**Kick-off: long-range FPV quadcopter, 13 inch class**

A survey operator flies camera drones from remote sites, by live video, far beyond walking distance. It runs the aircraft itself and mends them in a field shelter. It wants a quadcopter on 13 inch propellers, and we plan for 500 a year.

**Lift.** Payload is 3 kg: the battery and whatever is strapped on with it. For short climbs the rotors must lift at least 2.5 times the loaded weight. Allow for 50 N upward at any one rotor, gusts included. That rotor may rise no more than 6 mm, or the picture suffers.

**Size and mass.** The turning propellers stay within an 850 mm square. Without its battery the aircraft stands under 100 mm high, to fit the transport racks. Target mass is 1.8 kg without battery and wiring.

**It must take the operator's stock:**
- eight-cell packs (29.6 V) with XT90 plugs, up to 200 x 80 x 70 mm
- boards and video transmitters on 30.5 mm square M3 holes
- spare motors with M4 screws on 25 or 30 mm circles
- 19 mm cameras with M2 side threads, settable by hand from 30° down to 50° up
- SMA video antennas, and a 900 MHz receiver with a 150 mm dipole; two more thin antennas may be added at the tail

**Use.** Dry weather, on grass and gravel, with rough landings. After a knock to one corner, a crew with hand keys and a soldering iron must be able to replace that corner without stripping the others. Worn motor bearings must be replaceable too.

**Making it.** We have machining, sheet metal, composites, moulding, casting, printing and electronics assembly, in house or close by, and the usual suppliers of radio parts, magnets, windings, bearings and fasteners.

## Design

**Span, lift and where the pack goes**

I start with weight. With 3 kg of payload and a little over 2 kg of aircraft and wiring I expect 5.2 kg, or 51 N. Hover is then 12.8 N a rotor, and 2.5 times the weight is 32 N a rotor.

The propeller is 330 mm across. With three blades of 10 inch pitch I assume a thrust coefficient of 0.14. At 8,500 rpm that gives 0.14 x 1.225 x 141.7² x 0.33⁴ = 41 N, for about 1.15 N m. Two blades at the same speed would give about three quarters of that, 122 N in all, which is only 2.4 times the weight. So I take three.

The pack could hang below or lie on top. A 70 mm pack below needs legs at least as long, and the height limit is 100 mm. It goes on top, and the aircraft stands on the heads of its four arm bolts.

The 850 mm square would allow rotor centres 520 mm apart. The arms would then stand 295 mm free of their clamp instead of 225 mm, and bend (295/225)³ = 2.3 times as far. At 350 mm centres the blades would strike the corners of a 200 x 80 mm pack. I settle on 422 mm fore and aft and 412 mm across. That leaves 82 mm between neighbouring discs and about 35 mm from a disc to the pack's corner. Diagonal pairs turn alike, so that yaw can be controlled apart from pitch.

**Arms that come out singly**

A frame cut from one plate has the fewest joints, but one bent corner scraps all of it. I use four separate arms, clamped between a lower plate and a long main plate, both 2.5 mm thick.

Each arm has one M5 bolt and two M3 screws. Its root is mitred against its neighbours and forked round the head of a board screw. With three fasteners out and three motor wires unsoldered, it slides out alone. The solder pads lie 27.7 mm from the centreline, outside the top plate's 24.5 mm edge, so an iron reaches them.

Carbon laminate is the obvious rival to aluminium, and would take about 0.2 kg off the frame. I still choose aluminium. After a rough landing a bent arm shows itself, while a laminate can split inside and look sound. The main plate also has to carry away the speed controller's heat. I pay for this in mass.

The arms are 7075-T6, 7 mm thick and 23 mm wide. A solid 6 mm arm would rise 50 x 225³ / (3 x 71,000 x 414) = 6.5 mm, which is too much. A solid 7 mm arm rises 4.1 mm but is heavy. Pockets 5.5 mm deep in the underside, starting 125 mm out where the moment has fallen, remove nearly 40 g and bring the rise to about 5.2 mm. The highest stress outside the clamp is 74 MPa, where the pocket reaches nearly full width: 50 N x 96.5 mm on a section modulus of 65 mm³.

With 0.32 kg at its end and 9.6 N/mm, an arm swings at about 28 Hz. Hover is 79 turns a second, so the rotors pass through that frequency only while spooling up or down.

Routing suits the flat pieces at 500 sets a year and needs no press tools. It asks for inside corners no tighter than the cutter. Where a square tab must enter a slot, the corners are drilled out.

**A motor that can be rebuilt**

A bought motor would fit the pads, but the operator wants to change bearings, so I build one round a bought wound stator of 42 x 18 mm. At 380 rpm/V it gives 0.025 N m an ampere: 0.9 N m at 36 A continuous and 1.5 N m at 60 A peak. Hover takes 0.36 N m, the 32 N climb 0.9 and full throttle 1.15. A 35 x 15 mm stator at the same shear in the air gap would give only 0.52 N m continuous.

Two 686 bearings sit 27 mm apart in a turned aluminium base. Their outer rings are pressed in with retaining compound. The hardened shaft slides through the inner rings by hand, and a wave washer preloads them with 10 N. One M3 screw under the shaft, reached through the arm's 8 mm hole, frees the whole rotor. Thrust passes through that screw's washer into the lower bearing. The bell is open for cooling, which dry weather allows.

The propellers are moulded in glass-filled nylon, one tool for each hand, because twisted blades would be slow to mill 2,000 times a year. One M6 lock nut clamps each of them, over a washer and two nested disc springs of 12.5 x 6.2 x 0.7 mm. The springs are there because nylon creeps: the hub itself gives only about 0.02 mm under the clamp, so with a plain nut as much creep would free it. Pressed by 0.23 mm, a quarter turn after the nut first bears, the pair pushes with about 1,340 N. On a friction radius of 6 mm, at an assumed coefficient of 0.2, that holds 1.6 N m, against 1.15 at full throttle; one spring would hold only 0.8. After 0.05 mm of creep, 1,050 N and 1.26 N m are left. That is under the motor's 1.5 N m peak, so before release its current must be capped at 46 A or the clamp made stronger.

**Boards, current and heat**

The speed controller and flight controller share four screws on the 30.5 mm pattern, in rubber grommets. The screw tips stand 22.5 mm above the deck. Standoffs of 25 mm therefore leave 2.5 mm under the top plate, and 20 mm would not clear.

Two soft pads carry the speed controller's heat into the main plate, at about 0.7 W/K together (6 W/mK, 616 mm², 5.4 mm thick). I estimate 33 W of loss at 4 x 36 A. That is 47 K across the pads alone, and the plate's own rise is still to be worked out.

Hover draws about 28 A from the pack and full throttle about 165 A. The XT90 is rated for 90 A. Held to that, the rotors still lift about 109 N, or 2.1 times the weight. The flight controller reads the pack's current from the speed controller, and is therefore set to cut the throttle back to 90 A by itself, before a long climb melts the plug and drops the aircraft. Heating tests must show that the plug bears 90 A for good, and set the seconds allowed at 165 A; until then none are allowed.

Two 8 AWG leads run under the top plate, are tied to standoffs, and rise through a notch at the tail. Each motor's three wires lie on top of its arm under two tape wraps. The four sockets on the flight controller have 8, 5, 4 and 3 ways, so no plug fits the wrong one.

**Nose and tail**

The camera hangs between two upright cheeks, on two M2 screws that serve as pivot and clamp. The lens meets the main plate at 39° down and the top plate at 62° up.

At the tail, one nylon printing sleeves over the last two standoffs. It holds the SMA socket, the dipole and two spare antenna sockets, clear of the metal frame.

**Assembly**

1. Fit the board screws and press nuts to the main plate.
2. Slide in the arms, then add the lower plate, bolts and standoffs.
3. Screw on the motors, then fit the boards, radios, camera and tail.
4. Tie the leads and wrap the arms.
5. Close the top plate, stick on the battery pads and fit the propellers last.

The pads are 2 mm thick, so the pack clears the 1.65 mm screw heads.

**Against the brief**

- **Payload of 3 kg and 2.5 times the weight:** not met yet. On paper the rotors can lift 164 N against 51 N, or 3.2 times, to be tested on a thrust stand. But 2.5 times draws about 113 A, and the throttle is held to 90 A, or 2.1 times, until the plug's heating tests allow more or the buyer agrees to a larger plug. With the XT90 it would even then hold for seconds only.
- **50 N at a rotor, 6 mm rise:** the arm alone gives 5.2 mm. The clamp may add 0.8 mm, a turn of only 0.2°, so this is to be tested on a loaded frame; if it fails, the pockets must be shallower.
- **850 mm square:** met, at 752 x 742 mm.
- **Height under 100 mm:** met, at 89.5 mm to the shaft tips, with the video antenna unscrewed.
- **Mass of 1.8 kg:** missed. Motors 1.10, arms 0.45, plates and cheeks 0.20, propellers with their nuts and springs 0.17 and the rest 0.18 make about 2.10 kg, 17% over. Carbon alone would not quite close the gap. I ask the buyer: is 2.10 kg acceptable, since the lift already allows for it, or shall I make the arms of carbon, which can split unseen, and seek the last 0.1 kg in the motors? The main plate stays aluminium to carry the heat, and the rise of carbon arms would have to be checked anew.
- **Operator's boards, motors, cameras and antennas:** met, with M3 holes at 30.5 mm, M4 slots for 25 to 30 mm circles, 19 mm between the camera spacers, an SMA jack and saddles for the 150 mm dipole.
- **Operator's packs:** the room and the plug are there. The straps are the crew's own and pass round the top plate; their hold is to be tested with a full-size pack.
- **Camera tilt:** met, 39° down to 62° up, against 30° and 50°.
- **Repair of one corner:** met, with an iron for the three motor wires.
- **Worn bearings:** to be tested. The rotor lifts off by hand, but the retaining compound means that the old bearings need heat and a puller. If that heat harms the winding, a weaker compound is needed.
- **Grass, gravel and rough landings:** not shown. The aircraft lands on bolt heads, with its blades 60 mm up and its motors open to grit. Drop tests must settle whether it needs feet and screens.

Some weak spots stay open. The plug is the only isolator, with no main fuse or switch; I ask the buyer whether to add a fuse. The speed controller's 36 A a motor rests on calculation and needs a bench test. Nylon hubs creep, so crews must check the propeller nuts. A propeller that slips brings the aircraft down, and the grip under the disc springs rests on an assumed friction, so it needs a slip test. The tail mount is stiff and may break where a soft one would bend, so it must survive those drops or be printed in a softer plastic.

The model that follows has the aluminium arms, and the buyer's answer on mass holds up its release. So do the heating tests of the plug, which set the seconds allowed at full throttle.

design.py (build123d, millimetres) builds the pieces and their assembly, and ends with product, the parts list, where each made piece names the folder of its shop programs. Its other words: bodies: what moves as one, the first standing still; joins: how the copies of a body hold; joints: a tree, each at 0 in the pose drawn; holds_by: the pair that keeps a setting, or hand, or load; stops: copies that meet at the end of a range; cables: drawn only; order: each copy with the way it comes from, and how far; show: about six seconds of the product at work; in_place: wound, tied or threaded where it sits; yearly: how many are made in a year; spec: the ratings, loads, sizes and flows of such a product; drives: what moves each axis; tools: tool points with their payload; balances: it walks, flies, swims or balances; tolerances: datums, sizes and fits that matter, by piece. Part 1 of 2:

FILE: design.py
"""GK V4 13 inch long-range FPV quadcopter. x runs from nose to tail; the aircraft's left side is -y."""
import math

from build123d import *


# ---------------------------------------------------------------- frame
ARM_ALLOY, PLATE_ALLOY = "aluminium 7075-T6", "aluminium 6061-T6"
PLATE_T, ARM_T, BAY_H = 2.5, 7, 25
LOWER_Z = 5  # the heads of the arm bolts stand on the floor
ARM_Z = LOWER_Z + PLATE_T
MAIN_Z = ARM_Z + ARM_T
DECK_Z = MAIN_Z + PLATE_T
TOP_Z = DECK_Z + BAY_H
ROOF_Z = TOP_Z + PLATE_T
M2_HOLE, M3_HOLE, M4_HOLE, M5_HOLE, PRESS_NUT_HOLE, HEAD_HOLE = 2.2, 3.2, 4.2, 5.2, 4.2, 6.5
CORNER_R, WINDOW_R = 1.6, 1.1  # a little over the 3 mm and 2 mm cutters

ARM_ANGLE, ARM_ROOT_X, ARM_W = 45, 5, 23
MOTOR_U, BOLT_U, LOBE_U, FLARE_U = 291.5, 53.5, 66, 50  # along the arm from its root
WAIST_Y = 30  # where the flares of a front and a rear arm meet
ROOT_GAP, ROOT_NIP = 0.1, 5  # the four mitred roots meet with twice this gap between them
FORK_U = 22  # each root is forked round a stack screw's head, so that an arm slides out on its own
PAD_EDGE = [(-19, ARM_W / 2), (-13, 17.3), (-10, 17.7), (-6, 20.5), (6, 20.5), (9.5, 17.7), (16, 16.3), (20, 17.3),
            (31, 12.5), (33, 9), (39, 5.8)]  # from the motor's axis
PAD_BORE, PAD_TIP, PAD_TIP_HOLE = 8, 33, 4.5
MOTOR_PCD, MOTOR_PCD_SMALL = 30, 25  # the slots take both motor patterns
POCKET_FLOOR, POCKET_R = 1.5, 2.7
ARM_POCKET = [(125, 3.5), (195, 8.5), (MOTOR_U - 19, 9)]  # along the arm, and half the width
TIP_POCKET = [(MOTOR_U + 16, 13.5), (MOTOR_U + 21, 14), (MOTOR_U + 28, 10.5)]
ROOT_WINDOW = [(25.5, 0), (45, 0), (45, 9.5), (25.5, 17)]  # between the plates

NOSE_POST, MID_POST, TAIL_POST = (-100.5, 18.5), (34, 20.3), (131.5, 17)
ROOT_SCREW = (9, 24)
STACK_PITCH, MINI_PITCH, NOSE_PITCH = 30.5, 20, 25.5  # the standard FPV board patterns
VTX_X, NOSE_BAY_X = 84, -66
STANDOFF_D, STANDOFF_THREAD, STANDOFF_CHAMFER = 5, 10, 0.3

MAIN_NOSE = [(-109, 5), (-113, 8), (-113, 16), (-108, 21), (-99, 24), (-92, 18), (-88, 18), (-82, 19.5), (-77, 18),
             (-56, 18), (-53, 19.5)]
MAIN_TAIL = [(69.5, 19.5), (74, 17), (92, 17.5), (96, 21), (133, 21), (137, 17.5)]
MAIN_SIDE_Y = 19.5
MAIN_WINDOW = [(70, 1.7), (90, 1.7), (93, 4.2), (90, 6.7), (70, 6.7)]
CENTRE_WINDOW = 12
TOP_EDGE = [(-103.5, 5.5), (-106.5, 9), (-107, 17), (-104, 22.5), (-97.5, 22.5), (-93, 18.7), (-62.5, 19), (-56, 24.5),
            (-23, 24.5), (-20, 23), (0, 23), (13, 24.5), (36.5, 24.5), (40, 20), (69, 19.7), (73, 16.5), (92, 17.5),
            (98, 21.3), (134.5, 20.5), (134.5, 10.8), (108, 10.8)]
TOP_HEXAGON = [(78.5, 0), (84.5, 3.8), (91, 3.8), (96.5, 0), (91, -3.8), (84.5, -3.8)]
TOP_WINDOWS_X, TOP_WINDOW_L, TOP_WINDOW_W, TOP_WINDOW_Y = (-26, 18, 61), 23, 8, 7
TOP_SPARE_HOLE = (114, 16.3)
STRAP_SLOT_Y, STRAP_SLOT_W, STRAP_KINK = 3.7, 3, 2
TOP_STRAP_X, MAIN_STRAP_X = (-82, -66.5), (-78, -44)

CHEEK_Y, TAB_L, TAB_PLAY, RELIEF_D = 12.75, 8.5, 0.1, 1.6
CHEEK_NIP = 0.04  # each shoulder stands so far past the standoffs' ends, and the plates clamp the cheeks
TOP_TAB_X, FOOT_TAB_X = -91.5, -103
CHEEK_FRONT = [(-112, -CHEEK_NIP), (-116, 6), (-123, 10.5), (-118.5, 23.5), (-108.5, BAY_H + CHEEK_NIP)]  # x, and height over the deck
CHEEK_BACK = [(-84, BAY_H + CHEEK_NIP), (-84, 22.5), (-94, 17), (-95, 6), (-92, -CHEEK_NIP)]
CHEEK_WINDOWS = [[(-114.5, 9), (-114.5, 17), (-112, 19), (-108.5, 17.5), (-108.5, 13), (-109.5, 9.5), (-112, 7)],
                 [(-120, 10.5), (-118.7, 15), (-116.3, 14.5), (-116.5, 9.5)]]
CHEEK_HOLES = [(-115, 21), (-106, 6.5)]
PAD_L, PAD_W, PAD_T, PAD_R = 80, 30, 2, 0.5  # the battery pad is two lengths, end to end
WRAP_U, WRAP_W, WRAP_T = (88.5, 209.5), 19, 0.5
SHRINK_U, SHRINK_L, SHRINK_T = MOTOR_U - 39, 16, 0.4  # heat-shrink sleeve on the three leads of a motor

# ---------------------------------------------------------------- tail mount, from the deck between the tail standoffs
SLEEVE_D, SLEEVE_BORE = 8.4, 5.4
HOOD_L, HOOD_W, HOOD_WALL, HOOD_CHAMFER, HOOD_WINDOW_H = 14.5, 41, 2.5, 4, 22
HOOD_SIDE = [(0, 9), (5.5, 9), (5.5, 2.5), (HOOD_L, 2.5), (HOOD_L, BAY_H + PLATE_T), (3.3, BAY_H + PLATE_T), (3.3, BAY_H), (0, BAY_H)]
TONGUE_L, TONGUE_W = 6, 21
RIB_Y, RIB_T = 13, 3
RIB_SIDE = [(HOOD_L - 1, 2.5), (25, 0.5), (25, 18), (19.5, 25.5), (HOOD_L - 1, 24)]
BACK_X, BACK_T = 24.5, 2.5
BACK_EDGE = [(0, 1), (5, 1), (9, -1.5), (RIB_Y + RIB_T / 2, -1.5), (RIB_Y + RIB_T / 2, 17.5), (0, 17.5)]  # half of the back wall, arched over the dipole's lead
LEG_ROOT, LEG_EYE, LEG_W = (9, 3.5), (29, -4), 7
LEG_DROP = math.degrees(math.atan2(LEG_ROOT[1] - LEG_EYE[1], LEG_EYE[0] - LEG_ROOT[0]))
CLAW_L, CLAW_T, CLAW_HORN, CLAW_WINDOW = 10, 6, 1, (1.4, 3)  # each leg ends in a saddle, in which a cable tie holds the dipole
CLAW_CORE, TIE_ROOM = 3.5, 1.6  # the tie passes round a core behind the saddle
RING_AT, RING_TILT = (27, 24.3), 35
RING_D, RING_L, SMA_HOLE = 11, 4.5, 6.7  # SMA bulkhead hole; 6.5 of the jack's thread stay free for the antenna's nut
SMA_FLATS, SMA_POCKET = 8.3, 2.5  # the jack's hexagon sinks into the bridge, and cannot turn
BRIDGE_T, BRIDGE_H = 5, 12
TUBE_AT, TUBE_SPLAY, TUBE_D, TUBE_BORE, TUBE_L = (27, 12.3, 22), 20, 9.5, 6, 9
DIPOLE_L, DIPOLE_WIRE, DIPOLE_HUB, DIPOLE_HUB_L, DIPOLE_CAP, DIPOLE_CAP_L = 150, 1.3, 4, 36, 3, 14
DIPOLE_TEE, DIPOLE_TEE_L, DIPOLE_STEM, DIPOLE_STEM_L = 5.2, 2 * RIB_Y - CLAW_T - 0.6, 3, 7

# ---------------------------------------------------------------- 4218 outrunner, heights from the arm's top
BASE_D, BASE_T, BASE_NECK_D, BASE_TUBE_D, BASE_H = 42, 7, 21, 16.96, 35
BASE_BORE, BASE_CHAMFER, LEAD_IN = 11, 0.5, 0.3
VENT_R, VENT_W, VENT_ARC, LEAD_NOTCH_W, LEAD_NOTCH_R = 15.25, 8.5, 22, 11, 11
TUBE_FLAT = 7.9  # from the axis; it clocks the stator, with its leads over the notch
BEARING_BORE, BEARING_D, BEARING_W, INNER_RING_D, OUTER_RING_BORE = 6, 13, 5, 8.2, 8.6  # 686 bearings, the shields in one with the outer ring
BALL_D, BALL_PCD = 2, 9.6  # the row of balls is drawn as one ring with the outer race
BEARING_Z = (3, BASE_H - BEARING_W)
# The outer rings (686ZZ, C3 play) are pressed into seats of 13 M6 with retaining compound, which holds them in a hot tube
BEARING_SEAT_D, JOURNAL_D = BEARING_D - 0.015, BEARING_BORE - 0.01  # the shaft slides through the inner rings by hand
PRELOAD_H = 1.5  # a wave washer of five turns under the shaft's collar loads both bearings with 10 N, and takes up the tube's growth
STATOR_D, STATOR_H, STATOR_Z, STATOR_BORE, YOKE_D = 42, 18, 13.5, 17, 22
TEETH, TOOTH_W, SHOE_T, SLOT_MOUTH, END_TURN = 12, 4, 1.4, 2, 3
MAGNETS, MAGNET_T, MAGNET_ARC, AIR_GAP = 14, 1.5, 19, 0.3  # they leave 1.9 of steel in the ring, which carries their flux below its knee
GLUE_GAP, COMB_H, COMB_PLAY = 0.05, 2, 0.25  # teeth on the bell's spigot set the magnets' pitch, with so many degrees of play
RING_BORE = STATOR_D + 2 * (AIR_GAP + MAGNET_T + GLUE_GAP)
BELL_D, RING_Z, RING_TOP, RING_CHAMFER = 49.5, 10, 34, 0.3
TIPS_Z, SPIGOT_D, BELL_BORE = STATOR_Z + STATOR_H - COMB_H, RING_BORE - 0.04, 43
RIM_TOP, RIM_IN_D, RIM_CHAMFER, RIM_UNDER = 38, 45, 0.6, 35.5
HUB_D, HUB_UNDER, HUB_ROOT, PROP_Z = 18, 40, 43.5, 48
SEAT_GROOVES, SEAT_GROOVE_W, SEAT_GROOVE_H, SEAT_GROOVE_R = 12, 1.5, 0.4, 5  # their edges bite into the propeller's hub
SPOKES, SPOKE_W, SPOKE_IN_R, SPOKE_OUT_R = 12, 2, 10.5, 21.3
SHAFT_D, SHAFT_TOP, COLLAR_D, SHAFT_SEAT_D, SHAFT_PILOT_D = 6, 75, 8, 6.03, 5.98
THREAD_Z, RELIEF_W, RELIEF_ROOT_D, SHAFT_CHAMFER = 60, 2, 4.6, 0.6
SHAFT_TAP_L, SHAFT_DRILL_L, CENTRE_D = 7, 10, 2
SHAFT_FOOT, COLLAR_Z = BEARING_Z[0], BASE_H + PRELOAD_H  # the washer on the foot hands the thrust to the lower inner ring

# ---------------------------------------------------------------- 13 x 10 three-blade propeller
PROP_HUB_D, PROP_HUB_H, PROP_BORE, PROP_DRAFT, BLADES = 21.5, 13, 6, 0.5, 3
PROP_CORES, PROP_CORE_D, PROP_CORE_R, PROP_CORE_H = 6, 3.6, 6.9, 10.5
PROP_WASHER_T, DISC_SPRING_H = 1.6, 0.74  # two nested disc springs under each nut keep up the clamp when the hub creeps
PROP_NUT_Z = PROP_Z + PROP_HUB_H + PROP_WASHER_T + 2 * DISC_SPRING_H
BLADE_LAND, BLADE_CAMBER = 0.8, 0.035
BLADE = [  # radius, chord, pitch angle, thickness, middle across, middle height
    (8, 15, 33, 4.6, 0, 6.3), (14, 20.5, 32, 4.3, 0, 6.5), (22, 25.5, 33, 3.9, 0, 6.8), (35, 29, 35, 3.4, 0.6, 7),
    (50, 30, 34, 3.1, 0.6, 6.8), (70, 27.3, 29, 2.8, 0.6, 6.4), (100, 21.4, 22, 2.2, 0.4, 6.2), (130, 16, 17.5, 1.7, 0, 6.1),
    (150, 12.4, 15.5, 1.4, -0.5, 6.1), (158, 11, 15, 1.3, -0.8, 6.1), (162, 9.6, 15, 1.2, -1.1, 6), (165, 6.5, 15, 1.1, -2, 5.8)]
# Corner (x, y), hand seen from above (1 anticlockwise) and first blade's angle. Neighbours turn opposite ways, as yaw control needs.
ROTORS = {"front left": (-1, -1, -1, 82), "front right": (-1, 1, 1, 73), "rear right": (1, 1, -1, 82), "rear left": (1, -1, 1, 65)}

# ---------------------------------------------------------------- boards, camera, radios
BOARD_T, BOARD_HOLE, GROMMET_D, GROMMET_FLANGE, M3_NUT_H = 1.6, 4, 6, 3, 2.4
GROMMET_H = BOARD_T + 2 * GROMMET_FLANGE
ESC_Z = DECK_Z + M3_NUT_H + GROMMET_FLANGE
FC_Z = ESC_Z + GROMMET_H
ESC_X, ESC_W, ESC_R = (-26, 30), 60, 3
PHASE_X, PHASE_Y, PHASE_HOLE = (-14.5, -7.5, -0.5, 9, 16, 23), 27.7, 2
BATTERY_PAD, BATTERY_HOLE = (24.8, 11.5), 4.6
CAP_PAD_X, CAP_Y, CAP_PITCH, CAP_HOLE = 28.3, 6.5, 5, 1
FC_W, FC_R = 38.5, 3
SOCKET_DEPTH, SOCKET_H, SOCKET_PITCH = 4.3, 2.9, 1  # JST SH
ESC_SOCKET = (-23, -4, 180)  # x, y and the way that the mouth faces
FC_SOCKETS = {"esc": (-16.2, -4, 180), "camera": (-16.2, 6.5, 180), "video": (16.2, -4.7, 0), "radio": (16.2, 5, 0)}  # 8, 3, 5 and 4 ways: no two plugs are alike
CAP_D, CAP_L, CAP_X, CAP_LEAD = 12.5, 25, 36, 0.8
BED_L, BED_T, BED_H = 20, 1, 4  # both capacitors lie in a bed of elastic adhesive
FET_Y = 22.2  # a row of transistors on each side, and a gap pad under it that leads their heat into the main plate
GAP_PAD_X, GAP_PAD = (PHASE_X[0] + PHASE_X[-1]) / 2, (44, 7, ESC_Z - DECK_Z)
GAP_PAD_DENT = (5.8, GAP_PAD[1], 2.2)
CAMERA_W, CAMERA_FRONT, CAMERA_BACK = 19, 3.5, 7  # 19 mm micro camera
CAMERA_AT, CAMERA_TILT = (-105.5, DECK_Z + BAY_H / 2), 8  # its screws and their key pass in front of the nose standoffs
HOLDER_D, HOLDER_L, LENS_THREAD, LENS_RING_D, LENS_D, LENS_L = 14, 5, 12, 15, 13, 11
CAMERA_SPACER_L = CHEEK_Y - PLATE_T / 2 - CAMERA_W / 2
VTX_W, VTX_T, VTX_H, VTX_SPACER_L, VTX_FINS = 37, 1.6, 7, 6, 7
RECEIVER_X, RECEIVER = 118, (18, 12, 4)
PLUG_AT, PLUG_RISE, PLUG_SWING = (140, -3, DECK_Z + 34.3), 18, 7
PLUG_W, PLUG_H, PLUG_L, SHEATH_L, PLUG_PITCH, PLUG_PIN = 21, 10, 31, 11, 11, 4.5  # XT90
PHASE_WIRE, PHASE_PITCH, BATTERY_WIRE, SIGNAL_WIRE = 3.2, 3.3, 6.3, 0.9
TIE_W, TIE_T, TIE_HEAD = 2.5, 1, (3, 4, 4.5)
TIE_Z = DECK_Z + 14  # a cable tie holds each battery lead to a standoff
TIE_SPAN = (STANDOFF_D + BATTERY_WIRE) / 2 + TIE_T

UP = (Align.CENTER, Align.CENTER, Align.MIN)
DOWN = (Align.CENTER, Align.CENTER, Align.MAX)
COS_ARM, SIN_ARM = math.cos(math.radians(ARM_ANGLE)), math.sin(math.radians(ARM_ANGLE))


# ================================================================ layout
def on_arm(u, w=0):
    """The place that lies u along and w across the rear right arm."""
    return ARM_ROOT_X + u * COS_ARM - w * SIN_ARM, u * SIN_ARM + w * COS_ARM


def in_arm(x, y):
    """The same the other way round."""
    return (x - ARM_ROOT_X) * COS_ARM + y * SIN_ARM, y * COS_ARM - (x - ARM_ROOT_X) * SIN_ARM


def both(x, y):
    return [(x, -y), (x, y)]


def four(x, y):
    return [(sx * x, sy * y) for sx, sy, _, _ in ROTORS.values()]


def pattern(pitch, x=0):
    return [(x + a, b) for a, b in four(pitch / 2, pitch / 2)]


def mirrored(half):
    """A whole outline from its right half, given from nose to tail."""
    return [(x, -y) for x, y in half] + [(x, y) for x, y in reversed(half) if y]


def rounded(corners, radius):
    """A face through these corners, all of them rounded."""
    with BuildSketch(mode=Mode.PRIVATE) as sketch:
        Polygon(*corners, align=None)
        fillet(sketch.vertices(), radius)
    face = sketch.face()
    return face if face.normal_at().Z > 0 else -face


def lobe(side_y):
    """The edge of the rear right lobe, from the waist to where it meets the plate's side."""
    half = ARM_W / 2
    return [(0, WAIST_Y), on_arm(FLARE_U, half), on_arm(LOBE_U + 0.5, half), on_arm(LOBE_U - 3, 6), on_arm(LOBE_U - 3, -6),
            on_arm(LOBE_U + 0.5, -half), on_arm((side_y + half * COS_ARM) / SIN_ARM, -half)]


def lobes(side_y):
    rear = lobe(side_y)
    return [(-x, y) for x, y in reversed(rear[1:])] + rear


def strap_slots(x0, x1):
    """Two slots for a strap, their front ends turned outward."""
    half = STRAP_SLOT_W / 2
    edge = [(x1 + half, -half), (x1 + half, half), (x0 + 0.5, half), (x0 - STRAP_KINK - 0.3, half + STRAP_KINK),
            (x0 - STRAP_KINK - 2, STRAP_KINK - 1), (x0 - 0.5, -half)]
    return [rounded([(x, side * (STRAP_SLOT_Y + y)) for x, y in edge], WINDOW_R) for side in (-1, 1)]


def tab_reliefs(x):
    """Drilled corners that let a cheek's square tab into its slot."""
    reach, half = (TAB_L + TAB_PLAY) / 2 - 0.4, (PLATE_T + TAB_PLAY) / 2 - 0.3
    return [(x + a, y + b) for _, y in both(x, CHEEK_Y) for a, b in four(reach, half)]


POSTS = both(*NOSE_POST) + four(*MID_POST) + both(*TAIL_POST)
ARM_BOLTS = four(*on_arm(BOLT_U))
MOTOR_SCREWS = [(MOTOR_PCD / 2 * math.cos(math.radians(a)), MOTOR_PCD / 2 * math.sin(math.radians(a))) for a in range(45, 360, 90)]


# ================================================================ frame pieces
def make_arm():
    """Front right and rear left arm; drawn as it is cut, underside up."""
    half = ARM_W / 2
    pad = [(MOTOR_U + u, w) for u, w in PAD_EDGE]
    prongs = in_arm(ROOT_GAP, ROOT_NIP), in_arm(ROOT_NIP, ROOT_GAP)
    root = [(FLARE_U, half), in_arm(ROOT_GAP, WAIST_Y), prongs[0], *[(FORK_U, w) for _, w in prongs], prongs[1],
            ((ROOT_GAP + half * COS_ARM) / SIN_ARM, -half)]
    with BuildPart() as arm:
        with BuildSketch():
            add(rounded(mirrored(pad) + root, CORNER_R))
            add(rounded(ROOT_WINDOW, CORNER_R), mode=Mode.SUBTRACT)
            with Locations((MOTOR_U, 0)):
                Circle(PAD_BORE / 2, mode=Mode.SUBTRACT)
                with PolarLocations((MOTOR_PCD + MOTOR_PCD_SMALL) / 4, 4, 45):
                    SlotCenterToCenter((MOTOR_PCD - MOTOR_PCD_SMALL) / 2, M4_HOLE, mode=Mode.SUBTRACT)
            for places, d in (([(MOTOR_U + PAD_TIP, 0)], PAD_TIP_HOLE), ([(BOLT_U, 0)], M5_HOLE),
                              ([in_arm(*MID_POST), in_arm(*ROOT_SCREW)], M3_HOLE)):
                with Locations(*places):
                    Circle(d / 2, mode=Mode.SUBTRACT)
        extrude(amount=ARM_T)
        with BuildSketch(Plane.XY.offset(POCKET_FLOOR)):
            add([rounded(mirrored(pocket), POCKET_R) for pocket in (ARM_POCKET, TIP_POCKET)])
        extrude(amount=ARM_T, mode=Mode.SUBTRACT)
    return arm.part


def make_mirrored_arm():
    """Front left and rear right arm."""
    other_hand = make_arm()
    with BuildPart() as arm:
        add(other_hand)
        mirror(about=Plane.XZ, mode=Mode.REPLACE)
    return arm.part


def make_lower_plate():
    # It lies under the arm roots
    with BuildPart() as plate:
        with BuildSketch():
            add(rounded(mirrored(lobes(MAIN_SIDE_Y - 3)), CORNER_R))
            RectangleRounded(CENTRE_WINDOW, CENTRE_WINDOW, CORNER_R, mode=Mode.SUBTRACT)
            for places, d in ((ARM_BOLTS, M5_HOLE), (four(*MID_POST) + four(*ROOT_SCREW), M3_HOLE), (pattern(STACK_PITCH), HEAD_HOLE)):
                with Locations(*places):
                    Circle(d / 2, mode=Mode.SUBTRACT)
        extrude(amount=PLATE_T)
    return plate.part


def make_main_plate():
    """The floor of the body, with the four lobes that clamp the arms."""
    with BuildPart() as plate:
        with BuildSketch():
            add(rounded(mirrored(MAIN_NOSE + lobes(MAIN_SIDE_Y) + MAIN_TAIL), CORNER_R))
            add(strap_slots(*MAIN_STRAP_X), mode=Mode.SUBTRACT)
            add([rounded([(x, side * y) for x, y in MAIN_WINDOW], WINDOW_R) for side in (-1, 1)], mode=Mode.SUBTRACT)
            RectangleRounded(CENTRE_WINDOW, CENTRE_WINDOW, CORNER_R, mode=Mode.SUBTRACT)
            with Locations(*both(FOOT_TAB_X, CHEEK_Y)):
                Rectangle(TAB_L + TAB_PLAY, PLATE_T + TAB_PLAY, mode=Mode.SUBTRACT)
            for places, d in ((ARM_BOLTS, M5_HOLE), (four(*ROOT_SCREW), PRESS_NUT_HOLE),
                              (POSTS + pattern(STACK_PITCH) + pattern(STACK_PITCH, VTX_X), M3_HOLE),
                              (pattern(MINI_PITCH, VTX_X) + pattern(NOSE_PITCH, NOSE_BAY_X), M2_HOLE),
                              (tab_reliefs(FOOT_TAB_X), RELIEF_D)):
                with Locations(*places):
                    Circle(d / 2, mode=Mode.SUBTRACT)
        extrude(amount=PLATE_T)
    return plate.part


def make_top_plate():
    long, wide = TOP_WINDOW_L / 2, TOP_WINDOW_W / 2
    window = rounded([(-long, 0), (wide - long, -wide), (long - wide, -wide), (long, 0), (long - wide, wide), (wide - long, wide)], WINDOW_R)
    with BuildPart() as plate:
        with BuildSketch():
            add(rounded(mirrored(TOP_EDGE), CORNER_R))
            add(strap_slots(*TOP_STRAP_X), mode=Mode.SUBTRACT)
            add(rounded(TOP_HEXAGON, WINDOW_R), mode=Mode.SUBTRACT)
            with Locations(*[place for x in TOP_WINDOWS_X for place in both(x, TOP_WINDOW_Y)]):
                add(window, mode=Mode.SUBTRACT)
            with Locations(*both(TOP_TAB_X, CHEEK_Y)):
                Rectangle(TAB_L + TAB_PLAY, PLATE_T + TAB_PLAY, mode=Mode.SUBTRACT)
            for places, d in ((POSTS, M3_HOLE), (both(*TOP_SPARE_HOLE), M4_HOLE), (tab_reliefs(TOP_TAB_X), RELIEF_D)):
                with Locations(*places):
                    Circle(d / 2, mode=Mode.SUBTRACT)
        extrude(amount=PLATE_T)
    return plate.part


def cheek_reliefs():
    """Drilled roots of the two tabs, so that the shoulders seat on the plates."""
    out = TAB_L / 2 + 0.4
    return [(x + side * out, z) for x, z in ((TOP_TAB_X, BAY_H + 0.3), (FOOT_TAB_X, -0.3)) for side in (-1, 1)]


def make_camera_cheek():
    """Drawn flat: y is the height over the deck."""
    with BuildPart() as cheek:
        with BuildSketch():
            add(rounded(CHEEK_FRONT + CHEEK_BACK, WINDOW_R))
            with Locations((TOP_TAB_X, BAY_H), (FOOT_TAB_X, 0)):
                Rectangle(TAB_L, 2 * PLATE_T)
            add([rounded(window, WINDOW_R) for window in CHEEK_WINDOWS], mode=Mode.SUBTRACT)
            for places, d in (([(CAMERA_AT[0], BAY_H / 2)], M2_HOLE), (CHEEK_HOLES + cheek_reliefs(), RELIEF_D)):
                with Locations(*places):
                    Circle(d / 2, mode=Mode.SUBTRACT)
        extrude(amount=PLATE_T)
    return cheek.part


def make_standoff():
    with BuildPart() as standoff:
        Cylinder(STANDOFF_D / 2, BAY_H, align=UP)
        chamfer(standoff.edges().filter_by(GeomType.CIRCLE), STANDOFF_CHAMFER)
        Cylinder(2.5 / 2, BAY_H, align=UP, mode=Mode.SUBTRACT)
        with Locations((0, 0, 0), (0, 0, BAY_H - STANDOFF_THREAD)):
            Cylinder(3 / 2, STANDOFF_THREAD, align=UP, mode=Mode.SUBTRACT)
    return standoff.part


def make_battery_pad():
    with BuildPart() as pad:
        with BuildSketch():
            RectangleRounded(PAD_L, PAD_W, PAD_R)
        extrude(amount=PAD_T)
    return pad.part


def tilted(x, y, z, rise, swing=0):
    """A plane at that place whose normal points aft, risen and swung by these angles; its x lies level."""
    a, b = math.radians(rise), math.radians(swing)
    return Plane((x, y, z), x_dir=(-math.sin(b), math.cos(b), 0), z_dir=(math.cos(a) * math.cos(b), math.cos(a) * math.sin(b), math.sin(a)))


RING_FACE = tilted(RING_AT[0], 0, RING_AT[1], RING_TILT)


def tie_core():
    """What a dipole tie encloses: the dipole's hub at the origin, and the core behind it."""
    with BuildSketch(mode=Mode.PRIVATE) as core:
        SlotCenterPoint((-CLAW_CORE / 2, 0), (0, 0), DIPOLE_HUB)
    return core.face()


def make_tail_mount():
    """Sleeves for the tail standoffs, a hood with its back wall, an antenna ring, two antenna tubes and two legs with saddles for the dipole."""
    tubes = [tilted(TUBE_AT[0], side * TUBE_AT[1], TUBE_AT[2], RING_TILT, side * TUBE_SPLAY) for side in (-1, 1)]
    ribs = [Plane.XZ.offset(side * RIB_Y) for side in (-1, 1)]
    claws = [Plane(rib.location * Location(LEG_EYE, -LEG_DROP)) for rib in ribs]
    shoulder, half, groove = RING_FACE.offset(-RING_L), LEG_W / 2, CLAW_CORE + DIPOLE_HUB / 2 + TIE_ROOM
    with BuildPart() as mount:
        with BuildSketch(Plane.XZ):
            Polygon(*HOOD_SIDE, align=None)
        extrude(amount=HOOD_W / 2, both=True)
        chamfer(mount.edges().filter_by(Axis.Z).group_by(Axis.X)[-1], HOOD_CHAMFER)
        Box(2 * (HOOD_L - HOOD_WALL), 2 * RIB_Y - RIB_T, BAY_H - 1, align=UP, mode=Mode.SUBTRACT)
        Box(2 * HOOD_L, 2 * RIB_Y - RIB_T, HOOD_WINDOW_H, align=UP, mode=Mode.SUBTRACT)
        with Locations((0, 0, BAY_H - 1)):
            Box(2 * TONGUE_L, TONGUE_W, PLATE_T + 1, align=UP)
        with Locations(*both(0, TAIL_POST[1])):
            Cylinder(SLEEVE_D / 2, BAY_H, align=UP)
        with BuildSketch(*ribs):
            Polygon(*RIB_SIDE, align=None)
            SlotCenterPoint([(a + b) / 2 for a, b in zip(LEG_ROOT, LEG_EYE)], LEG_EYE, LEG_W)
        extrude(amount=RIB_T / 2, both=True)
        with BuildSketch(Plane.YZ.offset(BACK_X)):
            Polygon(*BACK_EDGE, align=None)
            mirror(about=Plane.YZ)
        extrude(amount=BACK_T)
        with BuildSketch(*claws):
            Polygon(*mirrored([(-CLAW_L, half), (CLAW_HORN - 0.6, half), (CLAW_HORN, half - 0.6)]), align=None)
        extrude(amount=CLAW_T / 2, both=True)
        with BuildSketch(*claws):
            Rectangle(2 * groove, LEG_W + 2 * TIE_ROOM)
            add(tie_core(), mode=Mode.SUBTRACT)
        extrude(amount=RIB_T / 2, both=True, mode=Mode.SUBTRACT)
        with BuildSketch(*claws):
            SlotCenterPoint((half, 0), (0, 0), DIPOLE_HUB)
            with Locations((TIE_ROOM / 2 - groove, 0)):
                Rectangle(*CLAW_WINDOW)
        extrude(amount=CLAW_T / 2, both=True, mode=Mode.SUBTRACT)
        with Locations(shoulder.offset(-SMA_POCKET)):
            Box(2 * RIB_Y, BRIDGE_H, BRIDGE_T, align=UP)
        with Locations(shoulder):
            Cylinder(RING_D / 2, RING_L, align=UP)
        with Locations(*tubes):
            Cylinder(TUBE_D / 2, TUBE_L, align=DOWN)
            Cylinder(TUBE_BORE / 2, TUBE_L - 2, align=DOWN, mode=Mode.SUBTRACT)
        with Locations(shoulder):
            Cylinder(SMA_HOLE / 2, RING_L, align=UP, mode=Mode.SUBTRACT)
        with BuildSketch(shoulder):
            RegularPolygon(SMA_FLATS / 2, 6, major_radius=False)
        extrude(amount=-HOOD_L, mode=Mode.SUBTRACT)
        with Locations(*both(0, TAIL_POST[1])):
            Cylinder(SLEEVE_BORE / 2, BAY_H, align=UP, mode=Mode.SUBTRACT)
    return mount.part


def make_wire_wrap():
    """Cloth tape round the arm and its three wires; z runs along the arm, y up from its top."""
    half, bundle = ARM_W / 2, 1.5 * PHASE_WIRE + 0.4
    inside = [(-half, -ARM_T), (half, -ARM_T), (half, 0), (bundle, PHASE_WIRE + 0.3), (-bundle, PHASE_WIRE + 0.3), (-half, 0)]
    with BuildPart() as wrap:
        with BuildSketch():
            Polygon(*inside, align=None)
            offset(amount=WRAP_T)
            Polygon(*inside, align=None, mode=Mode.SUBTRACT)
        extrude(amount=WRAP_W / 2, both=True)
    return wrap.part


# ================================================================ motor pieces; the leads leave toward -x
def turned(profile):
    """A solid of revolution about z from (radius, height) corners."""
    with BuildPart(mode=Mode.PRIVATE) as body:
        with BuildSketch(Plane.XZ):
            Polygon(*profile, align=None)
        revolve(axis=Axis.Z)
    return body.part


def base_vents():
    with BuildSketch(mode=Mode.PRIVATE) as vents:
        for angle in (-90, 0, 90):
            with BuildLine(mode=Mode.PRIVATE) as middle:
                CenterArc((0, 0), VENT_R, angle - VENT_ARC / 2, VENT_ARC)
            SlotArc(middle.edge(), VENT_W)
        with Locations((-BASE_D / 2, 0)):
            RectangleRounded(BASE_D - 2 * LEAD_NOTCH_R, LEAD_NOTCH_W, VENT_W / 2)
    return vents.sketch


def make_motor_base():
    c, seat = BASE_CHAMFER, BEARING_SEAT_D / 2
    low, high = BEARING_Z[0] + BEARING_W, BEARING_Z[1]
    with BuildPart() as base:
        add(turned([(seat + LEAD_IN, 0), (BASE_D / 2 - c, 0), (BASE_D / 2, c), (BASE_D / 2, BASE_T - c), (BASE_D / 2 - c, BASE_T),
                    (BASE_NECK_D / 2, BASE_T), (BASE_NECK_D / 2, STATOR_Z), (BASE_TUBE_D / 2, STATOR_Z), (BASE_TUBE_D / 2, BASE_H - c),
                    (BASE_TUBE_D / 2 - c, BASE_H), (seat + LEAD_IN, BASE_H), (seat, BASE_H - LEAD_IN), (seat, high), (BASE_BORE / 2, high),
                    (BASE_BORE / 2, low), (seat, low), (seat, LEAD_IN)]))
        extrude(base_vents(), amount=BASE_T, dir=(0, 0, 1), mode=Mode.SUBTRACT)
        with Locations((TUBE_FLAT, 0, STATOR_Z)):
            Box(BASE_TUBE_D, BASE_TUBE_D, BASE_H, align=(Align.MIN, Align.CENTER, Align.MIN), mode=Mode.SUBTRACT)
        with Locations(*MOTOR_SCREWS):
            Cylinder(4 / 2, BASE_T, align=UP, mode=Mode.SUBTRACT)
    return base.part


def make_stator_core():
    with BuildPart() as core:
        with BuildSketch(Plane.XY.offset(STATOR_Z)):
            Circle(STATOR_D / 2)
            Circle(STATOR_D / 2 - SHOE_T, mode=Mode.SUBTRACT)
            with PolarLocations(STATOR_D / 2, TEETH, 180 / TEETH):
                Rectangle(4 * SHOE_T, SLOT_MOUTH, mode=Mode.SUBTRACT)
            with PolarLocations(STATOR_D / 4, TEETH):
                Rectangle(STATOR_D / 2 - SHOE_T, TOOTH_W)
            Circle(YOKE_D / 2)
            Circle(STATOR_BORE / 2, mode=Mode.SUBTRACT)
            with Locations((TUBE_FLAT + GLUE_GAP, 0)):
                Rectangle(1, STATOR_BORE / 2, align=(Align.MIN, Align.CENTER))
        extrude(amount=STATOR_H)
    return core.part


def make_winding():
    # Twelve coils, each one block of copper, and the ring of their crossovers underneath
    inner, outer, middle = YOKE_D / 2 + 0.5, STATOR_D / 2 - SHOE_T - 0.7, STATOR_Z + STATOR_H / 2
    with BuildPart() as coil:
        for r, end_turn in ((inner, END_TURN - 1), (outer, END_TURN)):
            width = 2 * r * math.tan(math.pi / TEETH) - 1.2
            with BuildSketch(Plane.YZ.offset(r)), Locations((0, middle)):
                RectangleRounded(width, STATOR_H + 2 * end_turn, end_turn - 0.2)
        loft()
        with Locations((0, 0, middle)):
            Box(STATOR_D, TOOTH_W, STATOR_H, mode=Mode.SUBTRACT)
    with BuildPart() as winding:
        with PolarLocations(0, TEETH):
            add(coil.part)
        add(turned([(inner + 0.5, STATOR_Z - END_TURN - 0.5), (inner + 3.5, STATOR_Z - END_TURN - 0.5),
                    (inner + 3.5, STATOR_Z - 1), (inner + 0.5, STATOR_Z - 1)]))
    return winding.part


def make_magnet():
    with BuildPart() as magnet:
        with BuildSketch(Plane.XZ), Locations(((RING_BORE - MAGNET_T) / 2 - GLUE_GAP, STATOR_Z + STATOR_H / 2)):
            Rectangle(MAGNET_T, STATOR_H)
        revolve(axis=Axis.Z, revolution_arc=MAGNET_ARC)
    return magnet.part


def make_flux_ring():
    with BuildPart() as ring:
        with Locations((0, 0, RING_Z)):
            Cylinder(BELL_D / 2, RING_TOP - RING_Z, align=UP)
            Cylinder(RING_BORE / 2, RING_TOP - RING_Z, align=UP, mode=Mode.SUBTRACT)
        chamfer(ring.edges().filter_by(GeomType.CIRCLE).group_by(Axis.Z)[-1], RING_CHAMFER)
    return ring.part


def bell_window():
    """The opening between two spokes, about +x."""
    with BuildSketch(mode=Mode.PRIVATE) as window:
        apex, slope = SPOKE_W / 2 / math.sin(math.pi / SPOKES), math.tan(math.pi / SPOKES)
        Polygon(*mirrored([(r, (r - apex) * slope) for r in (SPOKE_IN_R, BELL_D)]), align=None)
        Circle(SPOKE_OUT_R, mode=Mode.INTERSECT)
        fillet(window.vertices(), CORNER_R)
    return window.face()


def magnet_seat():
    """The gap between two teeth of the comb, about +x; it runs out on both sides of the spigot."""
    slope = math.tan(math.radians(MAGNET_ARC + COMB_PLAY) / 2)
    return mirrored([(r, r * slope) for r in (BELL_BORE / 2 - 4, SPIGOT_D / 2 + 3)])


def make_bell():
    with BuildPart() as bell:
        add(turned([(SHAFT_D / 2 + LEAD_IN, HUB_UNDER), (HUB_D / 2, HUB_UNDER), (BELL_BORE / 2, RIM_UNDER), (BELL_BORE / 2, TIPS_Z),
                    (SPIGOT_D / 2 - LEAD_IN, TIPS_Z), (SPIGOT_D / 2, TIPS_Z + LEAD_IN), (SPIGOT_D / 2, RING_TOP), (BELL_D / 2, RING_TOP),
                    (BELL_D / 2, RIM_TOP - RIM_CHAMFER), (BELL_D / 2 - RIM_CHAMFER, RIM_TOP), (RIM_IN_D / 2, RIM_TOP), (HUB_D / 2, HUB_ROOT),
                    (HUB_D / 2, PROP_Z - LEAD_IN), (HUB_D / 2 - LEAD_IN, PROP_Z), (SHAFT_D / 2, PROP_Z), (SHAFT_D / 2, HUB_UNDER + LEAD_IN)]))
        with BuildSketch(Plane.XY.offset(RING_TOP)), PolarLocations(0, SPOKES):
            add(bell_window())
        extrude(amount=PROP_Z - RING_TOP, mode=Mode.SUBTRACT)
        with BuildSketch(Plane.XY.offset(PROP_Z)), PolarLocations(HUB_D / 2, SEAT_GROOVES):
            SlotCenterToCenter(HUB_D - 2 * SEAT_GROOVE_R, SEAT_GROOVE_W)
        extrude(amount=-SEAT_GROOVE_H, mode=Mode.SUBTRACT)
        with BuildSketch(Plane.XY.offset(TIPS_Z)), PolarLocations(0, MAGNETS):
            Polygon(*magnet_seat(), align=None)
        extrude(amount=COMB_H, mode=Mode.SUBTRACT)
    return bell.part


def make_motor_shaft():
    """Its collar stands on the wave washer; the propeller nut clamps propeller and bell against the collar."""
    r, c, foot = SHAFT_D / 2, SHAFT_CHAMFER, SHAFT_FOOT
    with BuildPart() as shaft:
        add(turned([(0, foot), (r - LEAD_IN, foot), (JOURNAL_D / 2, foot + LEAD_IN), (JOURNAL_D / 2, COLLAR_Z), (COLLAR_D / 2, COLLAR_Z), (COLLAR_D / 2, HUB_UNDER),
                    (SHAFT_SEAT_D / 2, HUB_UNDER), (SHAFT_SEAT_D / 2, PROP_Z - 1), (SHAFT_PILOT_D / 2, PROP_Z - 0.5),
                    (SHAFT_PILOT_D / 2, THREAD_Z - RELIEF_W), (RELIEF_ROOT_D / 2, THREAD_Z - RELIEF_W), (RELIEF_ROOT_D / 2, THREAD_Z),
                    (r, THREAD_Z), (r, SHAFT_TOP - c), (r - c, SHAFT_TOP), (CENTRE_D / 2, SHAFT_TOP),
                    (0, SHAFT_TOP - CENTRE_D / 2 / math.tan(math.radians(30)))]))
        with Locations((0, 0, foot)):
            Cylinder(3 / 2, SHAFT_TAP_L, align=UP, mode=Mode.SUBTRACT)
            Cylinder(2.5 / 2, SHAFT_DRILL_L, align=UP, mode=Mode.SUBTRACT)
    return shaft.part


def blade_point(row, s, face=0):
    """A point of a blade section: s runs from the leading edge (0) to the trailing edge (1); face is 1 on top, -1 underneath."""
    r, chord, pitch, thickness, y, z = row
    a, inside = math.radians(pitch), min(max(s, 0), 1)
    swell = 2.6 * math.sqrt(inside) * (1 - inside)
    half = (BLADE_LAND + (thickness / math.cos(a) - BLADE_LAND) * swell) / 2
    return r, y + (0.5 - s) * chord * math.cos(a), z + (0.5 - s) * chord * math.sin(a) + 4 * BLADE_CAMBER * chord * s * (1 - s) + face * half


def blade_section(row):
    steps = (0, 0.04, 0.13, 0.28, 0.5, 0.75, 1)
    top, under = ([Vector(blade_point(row, s, face)) for s in steps] for face in (1, -1))
    along = [math.sqrt(s) for s in steps]
    return Face(Wire([Edge.make_spline(top, parameters=along), Edge.make_line(top[-1], under[-1]),
                      Edge.make_spline(under, parameters=along), Edge.make_line(under[0], top[0])]))


def propeller_blank():
    """Hub and blades of the anticlockwise hand, before the bore."""
    with BuildPart() as blade:
        loft([blade_section(row) for row in BLADE])
    with BuildPart() as propeller:
        with BuildSketch():
            Circle(PROP_HUB_D / 2)
        extrude(amount=PROP_HUB_H, taper=PROP_DRAFT)
        with PolarLocations(0, BLADES):
            add(blade.part)
        with PolarLocations(PROP_CORE_R, PROP_CORES, 180 / PROP_CORES):
            Cone(PROP_CORE_D / 2, PROP_CORE_D / 2 - 0.2, PROP_CORE_H, align=UP, mode=Mode.SUBTRACT)
    return propeller.part


def make_propeller_ccw():
    blank = propeller_blank()
    with BuildPart() as propeller:
        add(blank)
        Cylinder(PROP_BORE / 2, PROP_HUB_H, align=UP, mode=Mode.SUBTRACT)
    return propeller.part


def make_propeller_cw():
    other_hand = make_propeller_ccw()
    with BuildPart() as propeller:
        add(other_hand)
        mirror(about=Plane.XZ, mode=Mode.REPLACE)
    return propeller.part


# ================================================================ boards
PHASE_PADS = [place for x in PHASE_X for place in both(x, PHASE_Y)]
CAP_PADS = [(x, y + side * CAP_PITCH / 2) for x, y in both(CAP_PAD_X, CAP_Y) for side in (-1, 1)]


def make_speed_controller():
    with BuildPart() as board:
        with BuildSketch():
            with Locations((sum(ESC_X) / 2, 0)):
                RectangleRounded(ESC_X[1] - ESC_X[0], ESC_W, ESC_R)
            for places, d in ((pattern(STACK_PITCH), BOARD_HOLE), (PHASE_PADS, PHASE_HOLE), (both(*BATTERY_PAD), BATTERY_HOLE), (CAP_PADS, CAP_HOLE)):
                with Locations(*places):
                    Circle(d / 2, mode=Mode.SUBTRACT)
        extrude(amount=BOARD_T)
    return board.part

def make_flight_controller():
    with BuildPart() as board:
        with BuildSketch():
            RectangleRounded(FC_W, FC_W, FC_R)
            with Locations(*pattern(STACK_PITCH)):
                Circle(BOARD_HOLE / 2, mode=Mode.SUBTRACT)
        extrude(amount=BOARD_T)
    return board.part


# ================================================================ bought parts
def make_tube(d, bore, length):
    with BuildPart() as tube:
        Cylinder(d / 2, length, align=UP)
        Cylinder(bore / 2, length, align=UP, mode=Mode.SUBTRACT)
    return tube.part


def make_inner_ring():
    with BuildPart() as ring:
        add(make_tube(INNER_RING_D, BEARING_BORE, BEARING_W))
        with Locations((0, 0, BEARING_W / 2)):
            Torus(BALL_PCD / 2, BALL_D / 2 + 0.02, mode=Mode.SUBTRACT)
    return ring.part


def make_outer_ring():
    with BuildPart() as ring:
        add(make_tube(BEARING_D, OUTER_RING_BORE, BEARING_W))
        with Locations((0, 0, BEARING_W / 2)):
            Torus(BALL_PCD / 2, BALL_D / 2)
    return ring.part


def make_screw(d, length, button=True):
    """ISO 7380 button head or ISO 4762 cap screw."""
    head_d, head_h, key = ({3: (5.7, 1.65, 2), 4: (7.6, 2.2, 2.5)} if button else {2: (3.8, 2, 1.5), 5: (8.5, 5, 4)})[d]
    shape = [(0.5, 0.15), (0.46, 0.4), (0.35, 0.76), (0.22, 1)] if button else [(0.5, 0.9), (0.45, 1)]
    crown = [(r * head_d, z * head_h) for r, z in shape]
    with BuildPart() as screw:
        add(turned([(0, -length), (0.38 * d, -length), (d / 2, 0.12 * d - length), (d / 2, 0), (head_d / 2, 0), *crown, (0, head_h)]))
        with BuildSketch(Plane.XY.offset(head_h)):
            RegularPolygon(key / 2, 6, major_radius=False)
        extrude(amount=-0.6 * head_h, mode=Mode.SUBTRACT)
    return screw.part


def make_nut(d, flats, height, flange=None, collar=None):
    """A hexagon nut; flange and collar (the nylon insert's) are (diameter, height)."""
    r = flats / 2
    with BuildPart() as nut:
        with BuildSketch():
            RegularPolygon(r, 6, major_radius=False)
        extrude(amount=height)
        add(turned([(0, 0), (r, 0), (1.2 * r, 0.12 * r), (1.2 * r, height - 0.12 * r), (r, height), (0, height)]), mode=Mode.INTERSECT)
        if flange:
            add(turned([(0, 0), (flange[0] / 2, 0), (flange[0] / 2, flange[1]), (0.9 * r, 2 * flange[1]), (0, 2 * flange[1])]))
        if collar:
            add(turned([(0, height), (collar[0] / 2, height), (collar[0] / 2, collar[1] - 0.7), (0.42 * collar[0], collar[1]), (0, collar[1])]))
        Cylinder(d / 2, 3 * height, align=UP, mode=Mode.SUBTRACT)
    return nut.part


def make_press_nut():
    # Its knurl, 4.7 across, cuts its own splines in the plate; here the shank has the hole's size
    return turned([(1.5, -1.5), (PRESS_NUT_HOLE / 2, -1.5), (PRESS_NUT_HOLE / 2, 0), (5.56 / 2, 0), (5.56 / 2, 1.5), (1.5, 1.5)])


def make_grommet():
    r, waist, top = GROMMET_D / 2, BOARD_HOLE / 2, GROMMET_FLANGE + BOARD_T
    return turned([(1.5, 0), (r, 0), (r, GROMMET_FLANGE), (waist, GROMMET_FLANGE), (waist, top), (r, top), (r, GROMMET_H), (1.5, GROMMET_H)])


def make_socket(ways):
    """A JST SH socket with its keyed plug in place; the wires leave toward +x."""
    with BuildPart() as socket:
        Box(SOCKET_DEPTH, (ways + 2) * SOCKET_PITCH, SOCKET_H, align=UP)
        with Locations((SOCKET_DEPTH / 2, 0, SOCKET_H / 2)):
            Box(2, (ways + 1) * SOCKET_PITCH, SOCKET_H - 0.8)
    return socket.part


def make_capacitor():
    """It lies along x, with its leads bent down into the board; z = 0 is its underside."""
    reach, high = CAP_X - CAP_PAD_X, ESC_Z + BOARD_T + 1 - DECK_Z - BED_T
    with BuildPart() as capacitor:
        with Locations(Plane.YZ.shift_origin((0, 0, CAP_D / 2))):
            Cylinder(CAP_D / 2, CAP_L, align=UP)
        fillet(capacitor.edges().filter_by(GeomType.CIRCLE), 0.8)
        for _, y in both(0, CAP_PITCH / 2):
            with BuildLine(mode=Mode.PRIVATE) as lead:
                FilletPolyline((1, y, high), (-reach, y, high), (-reach, y, high - BOARD_T - 1.5), radius=0.8)
            with BuildSketch(Plane.YZ.offset(1)), Locations((y, high)):
                Circle(CAP_LEAD / 2)
            sweep(path=lead.wire())
    return capacitor.part


def make_capacitor_bed():
    with BuildPart() as bed:
        Box(BED_L, 2 * CAP_Y + CAP_D, BED_H, align=UP)
        with Locations(*[(0, y, BED_T + CAP_D / 2) for _, y in both(0, CAP_Y)]):
            Cylinder(CAP_D / 2, BED_L, rotation=(0, 90, 0), mode=Mode.SUBTRACT)
    return bed.part


def make_gap_pad():
    """As fitted: it is soft as putty, and moulds itself over the press nuts and round the transistors."""
    with BuildPart() as pad:
        Box(*GAP_PAD, align=UP)
        with Locations(*[(side * ROOT_SCREW[0] - GAP_PAD_X, 0) for side in (-1, 1)]):
            Box(*GAP_PAD_DENT, align=UP, mode=Mode.SUBTRACT)
    return pad.part


def make_camera():
    """It looks along +z; its M2 side holes lie on x."""
    with BuildPart() as camera:
        with BuildSketch(Plane.XY.offset(-CAMERA_BACK)):
            RectangleRounded(CAMERA_W, CAMERA_W, 2)
        extrude(amount=CAMERA_BACK + CAMERA_FRONT)
        chamfer(camera.edges().group_by(Axis.Z)[-1], 1)
        with Locations((0, 0, CAMERA_FRONT)):
            Cylinder(HOLDER_D / 2, HOLDER_L, align=UP)
            Cylinder(LENS_THREAD / 2, HOLDER_L, align=UP, mode=Mode.SUBTRACT)
        for side in (-1, 1):
            with Locations(Plane((side * CAMERA_W / 2, 0, 0), z_dir=(side, 0, 0))):
                Cylinder(2 / 2, 4.5, align=DOWN, mode=Mode.SUBTRACT)
    return camera.part


def make_lens():
    """z = 0 is the face of the camera's holder."""
    with BuildPart() as lens:
        add(turned([(0, -4), (LENS_THREAD / 2, -4), (LENS_THREAD / 2, 0), (LENS_RING_D / 2, 0), (LENS_RING_D / 2, 2.5), (LENS_THREAD / 2, 2.5),
                    (LENS_THREAD / 2, 5), (LENS_D / 2, 5.5), (LENS_D / 2, LENS_L - 0.6), (LENS_D / 2 - 0.6, LENS_L), (4.5, LENS_L),
                    (4, LENS_L - 0.8), (2, LENS_L - 0.2), (0, LENS_L)]))
        with PolarLocations(LENS_RING_D / 2, 18):
            Cylinder(0.5, 2.5, align=UP, mode=Mode.SUBTRACT)
    return lens.part


def make_video_transmitter():
    across = STACK_PITCH - 10
    with BuildPart() as unit:
        with BuildSketch():
            RectangleRounded(VTX_W, VTX_W, 3)
            with Locations(*pattern(STACK_PITCH)):
                Circle(M3_HOLE / 2, mode=Mode.SUBTRACT)
        extrude(amount=VTX_T)
        Box(VTX_W - 1, across, VTX_H, align=UP)
        Box(across, VTX_W - 1, VTX_H - 2, align=UP)
        with Locations((0, 0, VTX_H)), GridLocations(1, across / VTX_FINS, 1, VTX_FINS - 1):
            Box(VTX_W, 1.6, 2, align=DOWN, mode=Mode.SUBTRACT)
    return unit.part


def make_receiver():
    with BuildPart() as receiver:
        Box(*RECEIVER, align=UP)
        fillet(receiver.edges().filter_by(Axis.X), 1)
    return receiver.part


def make_dipole():
    """Its arms lie along z; the lead leaves the tee toward -x."""
    tip, cap = DIPOLE_L / 2, DIPOLE_L / 2 - DIPOLE_CAP_L
    half = [(DIPOLE_TEE / 2, DIPOLE_TEE_L / 2), (DIPOLE_HUB / 2, DIPOLE_TEE_L / 2), (DIPOLE_HUB / 2, DIPOLE_HUB_L / 2), (DIPOLE_WIRE / 2, DIPOLE_HUB_L / 2 + 2),
            (DIPOLE_WIRE / 2, cap - 1), (DIPOLE_CAP / 2, cap), (DIPOLE_CAP / 2, tip - 0.7), (DIPOLE_CAP / 2 - 0.7, tip), (0, tip)]
    with BuildPart() as dipole:
        add(turned(half + [(r, -z) for r, z in reversed(half)]))
        with Locations(Plane.YZ):
            Cylinder(DIPOLE_STEM / 2, DIPOLE_STEM_L, align=DOWN)
    return dipole.part


def make_sma_socket():
    """A 1/4-36 bulkhead jack; z = 0 is the shoulder that bears on the mount."""
    with BuildPart() as socket:
        with BuildSketch():
            RegularPolygon(4, 6, major_radius=False)
        extrude(amount=-2)
        add(turned([(0, -9), (1.6, -9), (1.6, -5), (2.5, -5), (2.5, 0), (6.35 / 2, 0), (6.35 / 2, 13), (2.3, 13), (2.3, 11), (0.5, 11), (0.5, 8), (0, 8)]))
    return socket.part


def make_lead_tie():
    # A figure of eight round a standoff on z and the lead that crosses it at -y; its ratchet head is left off
    with BuildPart() as tie:
        for loop, d in ((Plane.XY, STANDOFF_D), (Plane.YZ.shift_origin((0, -TIE_SPAN, 0)), BATTERY_WIRE)):
            with BuildSketch(loop):
                Circle(d / 2 + 0.9 * TIE_T)
                Circle(d / 2, mode=Mode.SUBTRACT)
            extrude(amount=TIE_W / 2, both=True)
    return tie.part


def make_dipole_tie():
    """A cable tie with its ratchet head; z runs along the dipole."""
    with BuildPart() as tie:
        with BuildSketch():
            add(tie_core())
            offset(amount=TIE_T)
            add(tie_core(), mode=Mode.SUBTRACT)
        extrude(amount=TIE_W / 2, both=True)
        with Locations((DIPOLE_HUB / 2 + TIE_T / 2, TIE_T / 2, 0)):
            Box(*TIE_HEAD, align=(Align.MIN, Align.CENTER, Align.CENTER))
    return tie.part


def make_lead_sleeve():
    """z runs along the arm, y up from its top."""
    with BuildPart() as sleeve:
        with BuildSketch(), Locations((0, PHASE_WIRE / 2 + SHRINK_T + 0.1)):
            SlotCenterToCenter(2 * PHASE_PITCH, PHASE_WIRE + 2 * SHRINK_T + 0.2)
            SlotCenterToCenter(2 * PHASE_PITCH, PHASE_WIRE + 0.2, mode=Mode.SUBTRACT)
        extrude(amount=SHRINK_L / 2, both=True)
    return sleeve.part


def make_plug():
    """XT90 with male pins and its wire sheath; the leads enter at z = 0."""
    def section(grow):
        w, h = PLUG_W / 2 + grow, PLUG_H / 2 + grow
        return rounded([(-w, -h), (w - 3, -h), (w, 3 - h), (w, h - 3), (w - 3, h), (-w, h)], 0.6)
    with BuildPart() as plug:
        loft([section(-1), section(0).moved(Pos(0, 0, SHEATH_L - 3))])
        extrude(section(0).moved(Pos(0, 0, SHEATH_L)), amount=PLUG_L - SHEATH_L)
        extrude(section(0.5).moved(Pos(0, 0, SHEATH_L - 3)), amount=3)
        extrude(section(-1).moved(Pos(0, 0, PLUG_L)), amount=-11, mode=Mode.SUBTRACT)
        with Locations(*[(0, side * PLUG_H / 2, z) for side in (-1, 1) for z in (SHEATH_L + 2.5, SHEATH_L + 5)]):
            Box(PLUG_W - 8, 0.8, 1, mode=Mode.SUBTRACT)
        with Locations((-PLUG_PITCH / 2, 0, PLUG_L - 1), (PLUG_PITCH / 2, 0, PLUG_L - 1)):
            Cylinder(PLUG_PIN / 2, 11, align=DOWN)
    return plug.part


# ================================================================ places
def arm_top(sx, sy, u=0):
    """On top of an arm, u from its root, with x pointing outward."""
    x, y = on_arm(u)
    return Pos(sx * x, sy * y, MAIN_Z) * Rot(0, 0, math.degrees(math.atan2(sy * SIN_ARM, sx * COS_ARM)))


def at(places, z, flip=False):
    return [Pos(x, y, z) * Rot(180 * flip, 0, 0) for x, y in places]


MOTORS = [arm_top(sx, sy, MOTOR_U) for sx, sy, _, _ in ROTORS.values()]
SPINNERS = [Pos(motor.position) * Rot(0, 0, angle) for motor, (_, _, _, angle) in zip(MOTORS, ROTORS.values())]
HANDS = [hand for _, _, hand, _ in ROTORS.values()]
TAIL = Pos(TAIL_POST[0], 0, DECK_Z)
SMA = TAIL * RING_FACE.offset(-RING_L).location
DIPOLE = TAIL * Pos(LEG_EYE[0], 0, LEG_EYE[1]) * Rot(0, LEG_DROP, 0)
CAMERA = tilted(CAMERA_AT[0], 0, CAMERA_AT[1], CAMERA_TILT, 180).location
CAMERA_SIDES = [CAMERA * Rot(0, side * 90, 0) * Pos(0, 0, CAMERA_W / 2) for side in (1, -1)]
PLUG = tilted(*PLUG_AT, PLUG_RISE, PLUG_SWING).location
VTX_Z = DECK_Z + VTX_SPACER_L
SOCKETS = {name: Pos(x, y, (ESC_Z if name == "power" else FC_Z) + BOARD_T) * Rot(0, 0, angle)
           for name, (x, y, angle) in {"power": ESC_SOCKET, **FC_SOCKETS}.items()}

if __name__ == "__main__":
    arm, mirrored_arm, cheek, standoff = make_arm(), make_mirrored_arm(), make_camera_cheek(), make_standoff()
    pad, wrap, sleeve = make_battery_pad(), make_wire_wrap(), make_lead_sleeve()
    base, core, winding, magnet = make_motor_base(), make_stator_core(), make_winding(), make_magnet()
    ring, bell, shaft, cw, ccw = make_flux_ring(), make_bell(), make_motor_shaft(), make_propeller_cw(), make_propeller_ccw()
    inner_ring, outer_ring = make_inner_ring(), make_outer_ring()
    m3 = {length: make_screw(3, length) for length in (6, 8, 14, 16, 20, 25)}
    arm_bolt, motor_screw, camera_screw = make_screw(5, 20, False), make_screw(4, 14), make_screw(2, 8, False)
    arm_nut, prop_nut = make_nut(5, 8, 5, flange=(11.8, 1)), make_nut(6, 10, 6, flange=(14.2, 1.1), collar=(9.8, 9.1))
    plain_nut, lock_nut = make_nut(3, 5.5, M3_NUT_H), make_nut(3, 5.5, M3_NUT_H, collar=(5.2, 4))
    press_nut, grommet, washer = make_press_nut(), make_grommet(), make_tube(7, M3_HOLE, 0.5)
    vtx_spacer, camera_spacer = make_tube(6, M3_HOLE, VTX_SPACER_L), make_tube(5, M2_HOLE, CAMERA_SPACER_L)
    wave_washer = make_tube(COLLAR_D, SHAFT_D + 0.1, PRELOAD_H)  # drawn flat, at its fitted height
    prop_washer, disc_spring = make_tube(18, 6.4, PROP_WASHER_T), make_tube(12.5, 6.2, DISC_SPRING_H)  # the springs are drawn flat too
    socket_8, tie, dipole_tie, capacitor, gap_pad = make_socket(8), make_lead_tie(), make_dipole_tie(), make_capacitor(), make_gap_pad()
    assembly = Compound(children=[
        Pos(0, 0, MAIN_Z) * make_main_plate(),  # Main plate-1
        Pos(0, 0, LOWER_Z) * make_lower_plate(),  # Lower plate-1
        Pos(0, 0, TOP_Z) * make_top_plate(),  # Top plate-1
        *[arm_top(sx, sy) * Rot(180, 0, 0) * arm for sx, sy, _, _ in ROTORS.values() if sx != sy],  # Arm
        *[arm_top(sx, sy) * Rot(180, 0, 0) * mirrored_arm for sx, sy, _, _ in ROTORS.values() if sx == sy],  # Mirrored arm
        *[place * arm_bolt for place in at(ARM_BOLTS, LOWER_Z, True)],  # Arm bolt
        *[place * arm_nut for place in at(ARM_BOLTS, DECK_Z)],  # Arm nut
        *[place * press_nut for place in at(four(*ROOT_SCREW), DECK_Z)],  # Press nut
        *[place * m3[14] for place in at(four(*ROOT_SCREW), LOWER_Z, True)],  # Root screw
        *[place * standoff for place in at(POSTS, DECK_Z)],  # Standoff
        *[place * m3[20] for place in at(four(*MID_POST), LOWER_Z, True)],  # Standoff bolt
        *[place * m3[8] for place in at(both(*NOSE_POST) + both(*TAIL_POST), MAIN_Z, True) + at(POSTS, ROOF_Z)],  # Plate screw
        *[Pos(0, y + PLATE_T / 2, DECK_Z) * Rot(90, 0, 0) * cheek for _, y in both(0, CHEEK_Y)],  # Camera cheek
        *[Pos(side * PAD_L / 2, 0, ROOF_Z) * pad for side in (-1, 1)],  # Battery pad
        TAIL * make_tail_mount(),  # Tail mount-1
